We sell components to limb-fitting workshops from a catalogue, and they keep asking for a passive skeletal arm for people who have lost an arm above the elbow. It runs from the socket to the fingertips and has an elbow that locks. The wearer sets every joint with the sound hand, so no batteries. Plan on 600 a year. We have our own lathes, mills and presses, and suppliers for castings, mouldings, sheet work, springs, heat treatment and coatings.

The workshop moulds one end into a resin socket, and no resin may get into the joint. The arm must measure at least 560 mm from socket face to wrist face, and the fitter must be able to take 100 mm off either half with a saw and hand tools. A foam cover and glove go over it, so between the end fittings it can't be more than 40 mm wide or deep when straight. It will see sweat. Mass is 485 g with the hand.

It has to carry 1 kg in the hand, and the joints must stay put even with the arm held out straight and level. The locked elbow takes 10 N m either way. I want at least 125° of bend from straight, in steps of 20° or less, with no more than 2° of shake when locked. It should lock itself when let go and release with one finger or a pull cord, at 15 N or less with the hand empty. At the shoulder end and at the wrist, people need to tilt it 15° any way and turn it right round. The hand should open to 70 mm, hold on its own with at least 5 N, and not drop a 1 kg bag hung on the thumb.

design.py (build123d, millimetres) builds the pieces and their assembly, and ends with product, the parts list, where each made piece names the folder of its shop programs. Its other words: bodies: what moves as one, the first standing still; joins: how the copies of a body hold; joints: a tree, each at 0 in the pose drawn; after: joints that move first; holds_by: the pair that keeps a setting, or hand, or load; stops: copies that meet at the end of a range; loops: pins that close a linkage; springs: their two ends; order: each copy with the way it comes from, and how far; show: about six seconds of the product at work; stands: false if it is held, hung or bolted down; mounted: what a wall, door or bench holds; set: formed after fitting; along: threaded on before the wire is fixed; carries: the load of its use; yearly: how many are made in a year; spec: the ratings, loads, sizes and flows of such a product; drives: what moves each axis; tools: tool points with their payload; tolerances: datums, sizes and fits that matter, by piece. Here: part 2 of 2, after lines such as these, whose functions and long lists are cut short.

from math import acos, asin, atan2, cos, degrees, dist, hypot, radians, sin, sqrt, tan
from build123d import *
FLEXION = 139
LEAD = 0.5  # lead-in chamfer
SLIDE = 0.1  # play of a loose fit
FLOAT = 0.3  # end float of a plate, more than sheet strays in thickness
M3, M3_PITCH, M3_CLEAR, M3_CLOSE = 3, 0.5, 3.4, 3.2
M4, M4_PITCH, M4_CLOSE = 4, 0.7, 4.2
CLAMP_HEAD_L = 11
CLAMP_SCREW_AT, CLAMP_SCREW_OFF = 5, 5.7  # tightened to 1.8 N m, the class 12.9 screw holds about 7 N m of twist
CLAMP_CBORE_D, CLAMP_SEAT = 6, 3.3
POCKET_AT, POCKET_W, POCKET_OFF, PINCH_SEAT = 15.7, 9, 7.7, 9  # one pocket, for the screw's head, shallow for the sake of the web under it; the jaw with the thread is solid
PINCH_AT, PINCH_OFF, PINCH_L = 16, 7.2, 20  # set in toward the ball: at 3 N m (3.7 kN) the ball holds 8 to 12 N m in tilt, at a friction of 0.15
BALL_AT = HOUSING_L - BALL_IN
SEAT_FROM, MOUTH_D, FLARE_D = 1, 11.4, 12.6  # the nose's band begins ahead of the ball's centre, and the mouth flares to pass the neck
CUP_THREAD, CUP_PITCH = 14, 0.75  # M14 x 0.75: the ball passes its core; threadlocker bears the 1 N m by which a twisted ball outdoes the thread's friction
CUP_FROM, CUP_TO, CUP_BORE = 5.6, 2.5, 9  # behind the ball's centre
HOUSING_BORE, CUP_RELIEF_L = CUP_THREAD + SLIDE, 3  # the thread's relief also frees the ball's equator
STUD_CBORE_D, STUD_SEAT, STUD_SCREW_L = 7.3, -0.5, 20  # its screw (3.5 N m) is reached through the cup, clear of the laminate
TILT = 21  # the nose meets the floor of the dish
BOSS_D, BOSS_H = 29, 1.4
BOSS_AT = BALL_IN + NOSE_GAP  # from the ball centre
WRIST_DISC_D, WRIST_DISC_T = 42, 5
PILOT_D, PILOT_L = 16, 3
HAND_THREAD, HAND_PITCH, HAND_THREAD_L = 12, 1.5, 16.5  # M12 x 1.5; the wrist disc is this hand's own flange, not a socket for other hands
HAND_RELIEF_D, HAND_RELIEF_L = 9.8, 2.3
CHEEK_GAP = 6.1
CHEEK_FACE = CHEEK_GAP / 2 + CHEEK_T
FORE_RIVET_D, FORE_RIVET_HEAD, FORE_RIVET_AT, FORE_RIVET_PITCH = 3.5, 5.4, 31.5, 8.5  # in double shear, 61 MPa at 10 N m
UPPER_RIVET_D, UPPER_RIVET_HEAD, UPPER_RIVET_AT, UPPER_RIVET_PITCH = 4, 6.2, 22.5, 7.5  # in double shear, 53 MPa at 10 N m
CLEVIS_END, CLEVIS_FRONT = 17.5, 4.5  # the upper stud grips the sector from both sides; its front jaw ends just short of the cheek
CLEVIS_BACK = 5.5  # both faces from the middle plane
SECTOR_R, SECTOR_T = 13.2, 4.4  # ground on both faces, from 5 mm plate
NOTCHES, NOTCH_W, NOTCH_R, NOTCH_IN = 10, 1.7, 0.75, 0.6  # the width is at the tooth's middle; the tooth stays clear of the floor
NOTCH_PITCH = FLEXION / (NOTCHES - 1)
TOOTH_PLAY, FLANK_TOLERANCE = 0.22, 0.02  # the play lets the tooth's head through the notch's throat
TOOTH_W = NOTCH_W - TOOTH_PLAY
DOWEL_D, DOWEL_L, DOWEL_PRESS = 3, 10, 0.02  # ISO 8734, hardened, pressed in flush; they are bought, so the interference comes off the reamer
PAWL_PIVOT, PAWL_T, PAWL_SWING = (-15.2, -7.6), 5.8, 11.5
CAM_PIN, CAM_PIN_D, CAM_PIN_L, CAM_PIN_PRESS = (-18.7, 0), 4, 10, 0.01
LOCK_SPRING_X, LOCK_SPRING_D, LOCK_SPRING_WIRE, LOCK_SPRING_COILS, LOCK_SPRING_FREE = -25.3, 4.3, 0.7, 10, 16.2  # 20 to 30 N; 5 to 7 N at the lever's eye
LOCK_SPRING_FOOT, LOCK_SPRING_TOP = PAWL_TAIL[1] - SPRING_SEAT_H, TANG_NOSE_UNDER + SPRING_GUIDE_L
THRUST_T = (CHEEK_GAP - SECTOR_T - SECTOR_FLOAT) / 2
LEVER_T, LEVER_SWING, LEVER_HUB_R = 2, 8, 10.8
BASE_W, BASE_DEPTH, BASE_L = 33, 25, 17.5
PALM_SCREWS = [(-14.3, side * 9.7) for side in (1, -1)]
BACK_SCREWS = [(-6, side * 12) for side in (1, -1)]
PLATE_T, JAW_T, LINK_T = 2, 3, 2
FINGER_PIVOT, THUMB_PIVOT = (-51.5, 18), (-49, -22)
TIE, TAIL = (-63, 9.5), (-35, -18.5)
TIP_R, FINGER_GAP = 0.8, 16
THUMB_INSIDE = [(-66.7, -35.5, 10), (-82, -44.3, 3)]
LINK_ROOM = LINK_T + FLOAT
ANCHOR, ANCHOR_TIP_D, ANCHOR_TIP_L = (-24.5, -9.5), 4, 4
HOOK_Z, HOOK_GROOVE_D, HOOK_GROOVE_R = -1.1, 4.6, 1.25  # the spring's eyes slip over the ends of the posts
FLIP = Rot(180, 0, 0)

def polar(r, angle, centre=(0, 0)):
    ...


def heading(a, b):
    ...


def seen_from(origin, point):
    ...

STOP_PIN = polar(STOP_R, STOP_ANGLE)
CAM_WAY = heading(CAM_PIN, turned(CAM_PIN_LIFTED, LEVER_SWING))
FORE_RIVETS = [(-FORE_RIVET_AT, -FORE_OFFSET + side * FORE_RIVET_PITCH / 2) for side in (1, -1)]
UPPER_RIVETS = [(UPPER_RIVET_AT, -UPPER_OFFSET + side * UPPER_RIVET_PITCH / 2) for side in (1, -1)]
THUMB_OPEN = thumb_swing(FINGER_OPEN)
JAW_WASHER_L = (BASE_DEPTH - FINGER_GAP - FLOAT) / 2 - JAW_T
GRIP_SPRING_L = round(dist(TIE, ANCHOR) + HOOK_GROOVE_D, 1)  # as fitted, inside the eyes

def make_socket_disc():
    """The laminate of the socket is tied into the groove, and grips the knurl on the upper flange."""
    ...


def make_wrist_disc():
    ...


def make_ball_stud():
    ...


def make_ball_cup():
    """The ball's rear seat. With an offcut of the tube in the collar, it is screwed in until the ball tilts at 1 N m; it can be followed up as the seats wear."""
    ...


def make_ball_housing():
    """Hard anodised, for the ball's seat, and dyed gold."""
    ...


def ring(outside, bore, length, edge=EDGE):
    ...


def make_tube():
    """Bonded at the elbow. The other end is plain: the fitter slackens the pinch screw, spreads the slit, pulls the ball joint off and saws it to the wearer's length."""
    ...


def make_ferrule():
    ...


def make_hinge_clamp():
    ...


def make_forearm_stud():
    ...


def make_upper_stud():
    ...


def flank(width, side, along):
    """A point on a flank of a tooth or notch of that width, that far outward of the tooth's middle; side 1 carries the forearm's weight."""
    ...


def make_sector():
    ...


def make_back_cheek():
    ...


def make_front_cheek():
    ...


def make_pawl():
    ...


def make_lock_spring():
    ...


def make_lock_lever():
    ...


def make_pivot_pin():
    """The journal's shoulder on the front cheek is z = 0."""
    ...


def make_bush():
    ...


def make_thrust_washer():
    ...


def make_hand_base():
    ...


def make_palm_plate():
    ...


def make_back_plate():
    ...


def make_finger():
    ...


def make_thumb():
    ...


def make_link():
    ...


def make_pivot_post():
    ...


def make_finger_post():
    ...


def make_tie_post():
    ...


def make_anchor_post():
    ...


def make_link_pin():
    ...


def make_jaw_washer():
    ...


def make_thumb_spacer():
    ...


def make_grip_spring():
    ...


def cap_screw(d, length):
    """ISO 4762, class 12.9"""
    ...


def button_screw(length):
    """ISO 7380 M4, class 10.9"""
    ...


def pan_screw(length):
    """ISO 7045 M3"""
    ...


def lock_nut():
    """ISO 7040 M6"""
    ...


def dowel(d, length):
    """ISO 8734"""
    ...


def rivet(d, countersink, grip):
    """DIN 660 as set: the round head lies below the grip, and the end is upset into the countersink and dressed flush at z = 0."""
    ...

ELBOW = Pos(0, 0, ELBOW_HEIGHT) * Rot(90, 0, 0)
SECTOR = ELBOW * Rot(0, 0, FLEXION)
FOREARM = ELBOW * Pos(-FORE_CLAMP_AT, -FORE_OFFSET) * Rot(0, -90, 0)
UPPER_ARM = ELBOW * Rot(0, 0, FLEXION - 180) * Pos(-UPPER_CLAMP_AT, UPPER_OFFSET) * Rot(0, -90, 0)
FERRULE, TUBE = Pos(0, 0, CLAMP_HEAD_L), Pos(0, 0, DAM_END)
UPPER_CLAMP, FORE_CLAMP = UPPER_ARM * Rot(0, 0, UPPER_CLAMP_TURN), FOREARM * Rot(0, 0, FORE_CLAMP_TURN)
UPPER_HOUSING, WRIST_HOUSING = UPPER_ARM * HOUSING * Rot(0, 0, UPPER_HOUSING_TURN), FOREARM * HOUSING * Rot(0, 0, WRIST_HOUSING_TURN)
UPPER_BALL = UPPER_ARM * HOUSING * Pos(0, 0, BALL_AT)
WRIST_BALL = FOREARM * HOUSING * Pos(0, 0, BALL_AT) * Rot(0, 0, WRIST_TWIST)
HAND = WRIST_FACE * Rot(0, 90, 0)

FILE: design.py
CLAMP_SCREW = Pos(CLAMP_SCREW_OFF, -CLAMP_SEAT, CLAMP_SCREW_AT) * Rot(90, 0, 0)
STUD_SCREW = Pos(0, 0, STUD_SEAT) * FLIP
PINCH_SCREW = Pos(PINCH_OFF, PINCH_SEAT, PINCH_AT) * Rot(-90, 0, 0)
INSIDE, JAW = BASE_DEPTH / 2, FINGER_GAP / 2  # inner faces of the hand's plates and of its fingers

if __name__ == "__main__":
    tube, ferrule, hinge_clamp, housing, ball_stud, ball_cup = make_tube(), make_ferrule(), make_hinge_clamp(), make_ball_housing(), make_ball_stud(), make_ball_cup()
    finger, jaw_washer, thrust_washer = make_finger(), make_jaw_washer(), make_thrust_washer()
    clamp_screw, pinch_screw, stud_screw, post_screw, long_screw = cap_screw(M3, 10), button_screw(PINCH_L), cap_screw(M4, STUD_SCREW_L), pan_screw(6), pan_screw(8)
    elbow_dowel, cheek_rivet = dowel(DOWEL_D, DOWEL_L), rivet(FORE_RIVET_D, FORE_RIVET_HEAD, 2 * CHEEK_FACE)
    sector_rivet = rivet(UPPER_RIVET_D, UPPER_RIVET_HEAD, CLEVIS_FRONT + CLEVIS_BACK)
    assembly = Compound(children=[
        UPPER_BALL * Pos(0, 0, BOSS_AT) * make_socket_disc(),  # Socket disc-1
        UPPER_BALL * STUD_SCREW * stud_screw,  # Socket screw-1
        WRIST_BALL * Pos(0, 0, BOSS_AT) * make_wrist_disc(),  # Wrist disc-1
        WRIST_BALL * STUD_SCREW * stud_screw,  # Wrist screw-1
        *[ball * ball_stud for ball in (UPPER_BALL, WRIST_BALL)],  # Ball stud
        *[ball * ball_cup for ball in (UPPER_BALL, WRIST_BALL)],  # Ball cup
        *[place * housing for place in (UPPER_HOUSING, WRIST_HOUSING)],  # Ball housing
        *[place * PINCH_SCREW * pinch_screw for place in (UPPER_HOUSING, WRIST_HOUSING)],  # Pinch screw
        *[limb * TUBE * tube for limb in (UPPER_ARM, FOREARM)],  # Tube
        *[limb * FERRULE * ferrule for limb in (UPPER_ARM, FOREARM)],  # Ferrule
        *[place * hinge_clamp for place in (UPPER_CLAMP, FORE_CLAMP)],  # Hinge clamp
        *[place * CLAMP_SCREW * clamp_screw for place in (UPPER_CLAMP, FORE_CLAMP)],  # Clamp screw
        UPPER_ARM * make_upper_stud(),  # Upper stud-1
        SECTOR * Pos(0, 0, -SECTOR_T / 2) * make_sector(),  # Sector-1
        ELBOW * Pos(0, 0, -CHEEK_GAP / 2) * make_bush(),  # Bush-1
        *[SECTOR * Pos(*place, CLEVIS_FRONT) * sector_rivet for place in UPPER_RIVETS],  # Sector rivet
        FOREARM * make_forearm_stud(),  # Forearm stud-1
        ELBOW * Pos(0, 0, -CHEEK_FACE) * make_back_cheek(),  # Back cheek-1
        ELBOW * Pos(0, 0, CHEEK_GAP / 2) * make_front_cheek(),  # Front cheek-1
        *[ELBOW * Pos(*place, CHEEK_FACE) * cheek_rivet for place in FORE_RIVETS],  # Cheek rivet
        *[ELBOW * Pos(0, 0, z) * thrust_washer for z in (-CHEEK_GAP / 2, CHEEK_GAP / 2 - THRUST_T)],  # Thrust washer
        ELBOW * Pos(*PAWL_PIVOT, -CHEEK_FACE) * elbow_dowel,  # Pawl pivot-1
        ELBOW * Pos(*STOP_PIN, -CHEEK_FACE) * elbow_dowel,  # Stop pin-1
        ELBOW * Pos(*PAWL_PIVOT, -PAWL_T / 2) * make_pawl(),  # Pawl-1
        ELBOW * Pos(*CAM_PIN, -PAWL_T / 2) * dowel(CAM_PIN_D, CAM_PIN_L),  # Cam pin-1
        ELBOW * Pos(LOCK_SPRING_X, LOCK_SPRING_FOOT) * Rot(-90, 0, 0) * make_lock_spring(),  # Lock spring-1
        ELBOW * Pos(0, 0, CHEEK_FACE + SLIDE) * make_lock_lever(),  # Lock lever-1
        ELBOW * Pos(0, 0, CHEEK_FACE) * make_pivot_pin(),  # Pivot pin-1
        ELBOW * Pos(0, 0, -CHEEK_FACE) * FLIP * ring(12, 6.4, 1.6, 0),  # Pivot washer-1
        ELBOW * Pos(0, 0, -CHEEK_FACE - 1.6) * FLIP * lock_nut(),  # Pivot nut-1
        HAND * make_hand_base(),  # Hand base-1
        HAND * Pos(0, 0, INSIDE) * make_palm_plate(),  # Palm plate-1
        HAND * Pos(0, 0, -INSIDE - PLATE_T) * make_back_plate(),  # Back plate-1
        HAND * Pos(*FINGER_PIVOT, -INSIDE) * make_finger_post(),  # Finger post-1
        HAND * Pos(*THUMB_PIVOT, -INSIDE) * make_pivot_post(),  # Pivot post-1
        HAND * Pos(*ANCHOR, -INSIDE) * make_anchor_post(),  # Anchor post-1
        *[HAND * Pos(*FINGER_PIVOT, z) * finger for z in (JAW, -JAW - JAW_T)],  # Finger
        HAND * Pos(*TIE, -JAW) * make_tie_post(),  # Tie post-1
        HAND * Pos(*THUMB_PIVOT, JAW) * make_thumb(),  # Thumb-1
        HAND * Pos(*TAIL, JAW) * make_link_pin(),  # Link pin-1
        HAND * Pos(*TIE, JAW - FLOAT / 2 - LINK_T) * Rot(0, 0, heading(TIE, TAIL)) * make_link(),  # Link-1
        *[HAND * Pos(*place, z) * jaw_washer for place, z in ((FINGER_PIVOT, -INSIDE), (FINGER_PIVOT, INSIDE - JAW_WASHER_L), (THUMB_PIVOT, INSIDE - JAW_WASHER_L))],  # Jaw washer
        HAND * Pos(*THUMB_PIVOT, -INSIDE) * make_thumb_spacer(),  # Thumb spacer-1
        HAND * Pos(*TIE, HOOK_Z) * Rot(0, 0, heading(TIE, ANCHOR)) * Rot(0, 90, 0) * Rot(0, 0, 90) * Pos(0, 0, (dist(TIE, ANCHOR) - GRIP_SPRING_L) / 2) * make_grip_spring(),  # Grip spring-1
        *[HAND * Pos(*place, -INSIDE - PLATE_T) * FLIP * long_screw for place in BACK_SCREWS],  # Base screw
        *[HAND * Pos(*place, INSIDE + PLATE_T) * long_screw for place in PALM_SCREWS],  # Base screw
        *[HAND * Pos(*place, -INSIDE - PLATE_T) * FLIP * post_screw for place in (FINGER_PIVOT, THUMB_PIVOT, ANCHOR)],  # Post screw
        *[HAND * Pos(*place, INSIDE + PLATE_T) * post_screw for place in (FINGER_PIVOT, THUMB_PIVOT)],  # Post screw
        *[HAND * Pos(*TIE) * side * Pos(0, 0, JAW + JAW_T) * long_screw for side in (Pos(), FLIP)],  # Tie screw
    ])


def point(frame, *place):
    return list((frame * Pos(*place)).position)


def way(frame, *direction):
    return list((frame * Pos(*direction)).position - frame.position)


def made(name, material, finish, **more):
    return {name: {"folder": name.lower().replace(" ", "_"), "material": material, "finish": finish, **more}}


def thread(male, d, pitch, start, end):
    return {"male": male, "d": d, "pitch": pitch, "from": list(start), "to": list(end)}


ALLOY, GOLD, MATT_GOLD, DARK, BLACK = "aluminium 7075-T6", "#dcb87e anodised aluminium", "#d3bb92 anodised aluminium", "#202226 anodised aluminium", "blackened steel"
STAINLESS, ACETAL, WHITE = "stainless steel 303", "acetal (POM)", "white plastic"
DOWEL_STEEL = {"material": "bearing steel 100Cr6", "finish": "steel"}
FRONT, BACK, BELOW = way(ELBOW, 0, 0, 1), way(ELBOW, 0, 0, -1), way(ELBOW, 0, -1, 0)
PALM_SIDE, BACK_SIDE = way(HAND, 0, 0, 1), way(HAND, 0, 0, -1)
BALL_RANGE = {"tilt": [-TILT, TILT], "lean": [-TILT, TILT], "turn": [-180, 180]}  # a cone of tilt, and a turn that goes all round with no stop


def put(copies, side, travel=30):
    return {"put": [copies] if isinstance(copies, str) else copies, "from": side, "travel": travel}


def limb_steps(n, limb, clamp, housing, disc, disc_screw):
    """A ball joint is built aside, pushed on its tube with a blade spreading its slit, and clamped; the tube's sleeve is bonded on, and clamped on the elbow's stud."""
    out, back = way(limb, 0, 0, 1), way(limb, 0, 0, -1)
    return [
        {"group": f"tube {n}", "steps": [{"put": [f"Hinge clamp-{n}"]}, put(f"Ferrule-{n}", out), put(f"Tube-{n}", out)]},
        put(f"@tube {n}", out), put(f"Clamp screw-{n}", way(clamp, 0, -1, 0)),
        {"group": f"ball joint {n}", "steps": [{"put": [f"Ball housing-{n}"]}, put(f"Ball stud-{n}", back, 45), put(f"Ball cup-{n}", back), put(disc, out), put(disc_screw, back, 50)]},
        put(f"@ball joint {n}", out), put(f"Pinch screw-{n}", way(housing, 0, 1, 0)),
    ]


product = {
    "name": "Above-elbow skeletal prosthetic arm with elbow lock",
    "yearly": 600,
    "pieces": {
        **made("Socket disc", ALLOY, GOLD),
        **made("Wrist disc", ALLOY, GOLD, threads=[thread(True, HAND_THREAD, HAND_PITCH, (0, 0, BOSS_H + WRIST_DISC_T + PILOT_L + HAND_RELIEF_L), (0, 0, BOSS_H + WRIST_DISC_T + HAND_THREAD_L))]),
        **made("Ball stud", "alloy steel 42CrMo4", "nickel steel"),
        **made("Ball cup", "phosphor bronze", "bronze", threads=[thread(True, CUP_THREAD, CUP_PITCH, (0, 0, -CUP_FROM), (0, 0, -CUP_TO))]),
        **made("Ball housing", ALLOY, GOLD, threads=[thread(False, CUP_THREAD, CUP_PITCH, (0, 0, BALL_AT - CUP_FROM), (0, 0, BALL_AT + SEAT_FROM - CUP_RELIEF_L))]),
        **made("Tube", ALLOY, GOLD),
        **made("Ferrule", ALLOY, GOLD),
        **made("Hinge clamp", ALLOY, GOLD),
        **made("Upper stud", ALLOY, DARK),
        **made("Forearm stud", ALLOY, DARK),
        **made("Sector", "alloy steel 42CrMo4", BLACK),
        **made("Bush", "phosphor bronze", "bronze"),
        **made("Front cheek", ALLOY, DARK),
        **made("Back cheek", ALLOY, DARK),
        **made("Thrust washer", ACETAL, "black plastic"),
        **made("Pawl", "alloy steel 42CrMo4", BLACK),
        **made("Lock spring", "spring steel", "spring steel"),
        **made("Lock lever", "structural steel S355", BLACK),
        **made("Pivot pin", STAINLESS, "stainless steel"),
        **made("Hand base", ALLOY, DARK, threads=[thread(False, HAND_THREAD, HAND_PITCH, (-PILOT_L - LEAD, 0, 0), (-BASE_L, 0, 0))]),
        **made("Palm plate", ALLOY, MATT_GOLD),
        **made("Back plate", ALLOY, MATT_GOLD),
        **made("Finger", ALLOY, MATT_GOLD),
        **made("Thumb", ALLOY, MATT_GOLD),
        **made("Link", "structural steel S355", BLACK),
        **made("Pivot post", STAINLESS, "stainless steel"),
        **made("Finger post", STAINLESS, "stainless steel"),
        **made("Tie post", STAINLESS, "stainless steel"),
        **made("Anchor post", STAINLESS, "stainless steel"),
        **made("Link pin", "stainless steel 304", "stainless steel", set=True),
        **made("Jaw washer", ACETAL, WHITE),
        **made("Thumb spacer", ACETAL, WHITE),
        **made("Grip spring", "spring steel", "spring steel"),
        "Socket screw": {"bought": "ISO4762 M4x20", "finish": "zinc steel"},
        "Wrist screw": {"bought": "ISO4762 M4x20", "finish": "zinc steel"},
        "Pinch screw": {"bought": "ISO7380 M4x20", "finish": "zinc steel"},
        "Clamp screw": {"bought": "ISO4762 M3x10", "finish": "zinc steel"},
        "Base screw": {"bought": "ISO7045 M3x8", "finish": "stainless steel"},
        "Post screw": {"bought": "ISO7045 M3x6", "finish": "stainless steel"},
        "Tie screw": {"bought": "ISO7045 M3x8", "finish": "stainless steel"},
        "Pivot washer": {"bought": "ISO7089 M6"},
        "Pivot nut": {"bought": "ISO7040 M6"},
        "Pawl pivot": {"bought": "ISO 8734 hardened dowel pin 3 m6 x 10", **DOWEL_STEEL},
        "Stop pin": {"bought": "ISO 8734 hardened dowel pin 3 m6 x 10", **DOWEL_STEEL},
        "Cam pin": {"bought": "ISO 8734 hardened dowel pin 4 m6 x 10", **DOWEL_STEEL},
        "Sector rivet": {"bought": "DIN 660 round-head rivet 4 x 12, steel", "material": "cold-heading steel C10C", "finish": BLACK, "set": True},
        "Cheek rivet": {"bought": "DIN 660 round-head rivet 3.5 x 12, steel", "material": "cold-heading steel C10C", "finish": BLACK, "set": True},
    },
    "bodies": {
        "socket": ["Socket disc-1", "Socket screw-1", "Ball stud-1"],
        "upper arm": ["Ball housing-1", "Ball cup-1", "Pinch screw-1", "Tube-1", "Ferrule-1", "Hinge clamp-1", "Clamp screw-1"],
        "sector": ["Upper stud-1", "Sector-1", "Sector rivet-1", "Sector rivet-2"],
        "fork": ["Forearm stud-1", "Front cheek-1", "Back cheek-1", "Cheek rivet-1", "Cheek rivet-2", "Bush-1", "Thrust washer-1", "Thrust washer-2", "Pawl pivot-1", "Stop pin-1", "Lock spring-1",
                 "Pivot pin-1", "Pivot washer-1", "Pivot nut-1"],
        "forearm": ["Ball housing-2", "Ball cup-2", "Pinch screw-2", "Tube-2", "Ferrule-2", "Hinge clamp-2", "Clamp screw-2"],
        "lever": ["Lock lever-1"],
        "pawl": ["Pawl-1", "Cam pin-1"],
        "palm": ["Ball stud-2", "Wrist disc-1", "Wrist screw-1", "Hand base-1", "Palm plate-1", "Back plate-1", "Finger post-1", "Pivot post-1", "Anchor post-1", "Thumb spacer-1",
                 "Grip spring-1", *[f"Jaw washer-{n}" for n in (1, 2, 3)], *[f"Base screw-{n}" for n in range(1, 5)], *[f"Post screw-{n}" for n in range(1, 6)]],
        "fingers": ["Finger-1", "Finger-2", "Tie post-1", "Tie screw-1", "Tie screw-2"],
        "thumb": ["Thumb-1", "Link pin-1"],
        "link": ["Link-1"],
    },
    # The pinch and clamp screws have a nylon locking patch; medium threadlocker holds the other screws, the cups and the M12 thread
    "joins": [
        *[join for n in (1, 2) for join in (
            [f"Ball housing-{n}", f"Tube-{n}", "clamp"], [f"Ferrule-{n}", f"Hinge clamp-{n}", "press"], [f"Ferrule-{n}", f"Tube-{n}", "glue"], [f"Hinge clamp-{n}", f"Tube-{n}", "glue"])],
        *[[f"Sector rivet-{n}", "Upper stud-1", "stake"] for n in (1, 2)],
        *[[f"Cheek rivet-{n}", piece, "stake"] for n in (1, 2) for piece in ("Front cheek-1", "Back cheek-1")],
        *[[pin, piece, "press"] for pin in ("Pawl pivot-1", "Stop pin-1") for piece in ("Front cheek-1", "Back cheek-1")],
        ["Cam pin-1", "Pawl-1", "press"], ["Link pin-1", "Thumb-1", "stake"],
    ],
    "joints": [
        {"name": "upper ball", "type": "ball", "on": "socket", "moves": "upper arm", "at": point(UPPER_BALL, 0, 0, 0), "axis": way(UPPER_BALL, 0, 0, 1), "range": BALL_RANGE, "holds_by": ["Ball housing-1", "Ball stud-1"]},
        {"name": "upper arm turn", "type": "hinge", "on": "upper arm", "moves": "sector", "at": point(UPPER_ARM, 0, 0, CLAMP_HEAD_L), "axis": way(UPPER_ARM, 0, 0, 1), "holds_by": ["Hinge clamp-1", "Upper stud-1"]},
        {"name": "elbow", "type": "hinge", "on": "sector", "moves": "fork", "at": point(ELBOW, 0, 0, 0), "axis": FRONT, "range": [0, FLEXION], "after": {"lock lever": LEVER_SWING}, "holds_by": ["Pawl-1", "Sector-1"]},
        {"name": "lock lever", "type": "hinge", "on": "fork", "moves": "lever", "at": point(ELBOW, 0, 0, CHEEK_FACE + LEVER_T / 2), "axis": BACK, "range": [0, LEVER_SWING], "holds_by": "hand"},  # the lock spring returns it, through the pawl
        {"name": "pawl", "type": "hinge", "on": "fork", "moves": "pawl", "at": point(ELBOW, *PAWL_PIVOT, 0), "axis": BACK},  # swings 11.5 degrees, as the lever's slot leads it
        {"name": "forearm turn", "type": "hinge", "on": "fork", "moves": "forearm", "at": point(FOREARM, 0, 0, CLAMP_HEAD_L), "axis": way(FOREARM, 0, 0, 1), "holds_by": ["Hinge clamp-2", "Forearm stud-1"]},
        {"name": "wrist", "type": "ball", "on": "forearm", "moves": "palm", "at": point(WRIST_BALL, 0, 0, 0), "axis": way(WRIST_BALL, 0, 0, 1), "range": BALL_RANGE, "holds_by": ["Ball housing-2", "Ball stud-2"]},
        {"name": "fingers", "type": "hinge", "on": "palm", "moves": "fingers", "at": point(HAND, *FINGER_PIVOT, 0), "axis": BACK_SIDE},  # they swing 33 degrees, and either jaw opens the other
        {"name": "thumb", "type": "hinge", "on": "palm", "moves": "thumb", "at": point(HAND, *THUMB_PIVOT, JAW + JAW_T / 2), "axis": PALM_SIDE, "range": [0, THUMB_OPEN]},
        {"name": "link", "type": "hinge", "on": "fingers", "moves": "link", "at": point(HAND, *TIE, JAW - LINK_ROOM / 2), "axis": PALM_SIDE},
    ],
    "loops": [
        {"between": ["link", "thumb"], "at": point(HAND, *TAIL, JAW - LINK_ROOM / 2), "axis": PALM_SIDE},
        {"between": ["lever", "pawl"], "type": "slot", "at": point(ELBOW, *CAM_PIN, CHEEK_FACE + LEVER_T / 2), "axis": FRONT, "along": way(ELBOW, *polar(1, CAM_WAY), 0)},
    ],
    "stops": [
        *[{"joint": "elbow", "at": end, "between": ["Stop pin-1", "Sector-1"]} for end in (0, FLEXION)],
        *[{"joint": "lock lever", "at": end, "between": ["Cam pin-1", "Front cheek-1"]} for end in (0, LEVER_SWING)],
        {"joint": "thumb", "at": 0, "between": ["Finger-1", "Thumb-1"]},
        {"joint": "thumb", "at": THUMB_OPEN, "between": ["Thumb-1", "Hand base-1"]},
    ],
    "tolerances": {
        "Sector": {"features": [{"at": [*flank(NOTCH_W, side, 0), SECTOR_T / 2], "place": FLANK_TOLERANCE} for side in (1, -1)]},  # the same on every notch
        "Pawl": {"features": [{"at": [*seen_from(PAWL_PIVOT, flank(TOOTH_W, side, 0)), PAWL_T / 2], "place": FLANK_TOLERANCE} for side in (1, -1)]},
    },
    "springs": [
        {"copy": "Lock spring-1", "from": ["fork", point(ELBOW, LOCK_SPRING_X, LOCK_SPRING_TOP, 0)], "to": ["pawl", point(ELBOW, LOCK_SPRING_X, LOCK_SPRING_FOOT, 0)]},
        {"copy": "Grip spring-1", "from": ["palm", point(HAND, *ANCHOR, HOOK_Z)], "to": ["fingers", point(HAND, *TIE, HOOK_Z)]},
    ],

    "order": [
        # The elbow is stacked on the back cheek's two dowels. They line up the front cheek, and with it the pivot's bores, before the rivets are set.
        {"put": ["Back cheek-1"]}, put(["Pawl pivot-1", "Stop pin-1"], FRONT), put("Thrust washer-1", FRONT), put("Bush-1", FRONT),
        {"group": "sector", "steps": [{"put": ["Sector-1"]}, put("Upper stud-1", way(UPPER_ARM, 0, 0, 1)), put(["Sector rivet-1", "Sector rivet-2"], BACK)]},
        put("@sector", FRONT), put("Thrust washer-2", FRONT),
        {"group": "lock", "steps": [{"put": ["Forearm stud-1"]}, put("Lock spring-1", BELOW), put("Pawl-1", BELOW), put("Cam pin-1", FRONT)]},
        put("@lock", FRONT), put("Front cheek-1", FRONT),
        put(["Cheek rivet-1", "Cheek rivet-2"], BACK),  # set with the jig's pin through both cheeks and the bush, and the collar against the cheeks' ends
        put("Lock lever-1", FRONT), put("Pivot pin-1", FRONT), put("Pivot washer-1", BACK), put("Pivot nut-1", BACK),
        *limb_steps(2, FOREARM, FORE_CLAMP, WRIST_HOUSING, "Wrist disc-1", "Wrist screw-1"),
        *limb_steps(1, UPPER_ARM, UPPER_CLAMP, UPPER_HOUSING, "Socket disc-1", "Socket screw-1"),
        {"group": "hand", "steps": [
            {"put": ["Back plate-1"]}, put(["Pivot post-1", "Anchor post-1"], PALM_SIDE), put(["Post screw-2", "Post screw-3"], BACK_SIDE), put(["Jaw washer-1", "Thumb spacer-1"], PALM_SIDE),
            {"group": "back finger", "steps": [{"put": ["Finger-2"]}, put("Finger post-1", PALM_SIDE)]},
            put("@back finger", PALM_SIDE), put("Post screw-1", BACK_SIDE),
            put("Grip spring-1", PALM_SIDE),  # slipped over the anchor while the finger is swung past shut and the spring is slack
            put("Tie post-1", PALM_SIDE), put("Tie screw-2", BACK_SIDE),
            {"group": "thumb", "steps": [{"put": ["Thumb-1"]}, put("Link-1", BACK_SIDE), put("Link pin-1", BACK_SIDE)]},
            put("@thumb", PALM_SIDE), put("Finger-1", PALM_SIDE), put("Tie screw-1", PALM_SIDE), put(["Jaw washer-2", "Jaw washer-3"], PALM_SIDE),
            put("Hand base-1", PALM_SIDE), put(["Base screw-1", "Base screw-2"], BACK_SIDE), put("Palm plate-1", PALM_SIDE), put(["Base screw-3", "Base screw-4", "Post screw-4", "Post screw-5"], PALM_SIDE)]},
        put("@hand", way(HAND, -1, 0, 0)),  # screwed on, with the wrist disc held in a strap wrench
    ],
    "show": [
        {"move": {"lock lever": LEVER_SWING}, "seconds": 0.4},
        {"move": {"elbow": 5 * NOTCH_PITCH, "upper ball.turn": -15, "upper ball.tilt": 12}, "seconds": 1.2},
        {"move": {"lock lever": 0}, "seconds": 0.3},
        {"move": {"thumb": THUMB_OPEN, "wrist.tilt": 15}, "seconds": 0.8},
        {"move": {"thumb": 0}, "seconds": 0.6},
        {"move": {"wrist.turn": 45, "forearm turn": 45, "upper arm turn": -15}, "seconds": 0.8},
        {"move": {"lock lever": LEVER_SWING}, "seconds": 0.3},
        {"move": {"elbow": 0, "upper ball.turn": 0, "upper ball.tilt": 0, "upper arm turn": 0, "forearm turn": 0, "wrist.turn": 0, "wrist.tilt": 0}, "seconds": 1.4},
        {"move": {"lock lever": 0}, "seconds": 0.3},
    ],
    # Passive: the wearer sets every joint by hand, so there is no motor, supply, board or cable.
    "drives": [],
    "tools": [{"on": "Thumb-1", "at": point(HAND, *THUMB_INSIDE[1][:2], JAW + JAW_T / 2), "payload_kg": 1}],  # hung in the crook of the thumb; an estimate
    "carries": [{"on": ["Thumb-1"], "newtons": 10}],
    "stands": False,
    "mounted": ["Socket disc-1"],
    "spec": {
        "grams": 485,
        "loads": [{"joint": "elbow", "newton_metres": 10}],
    },
}
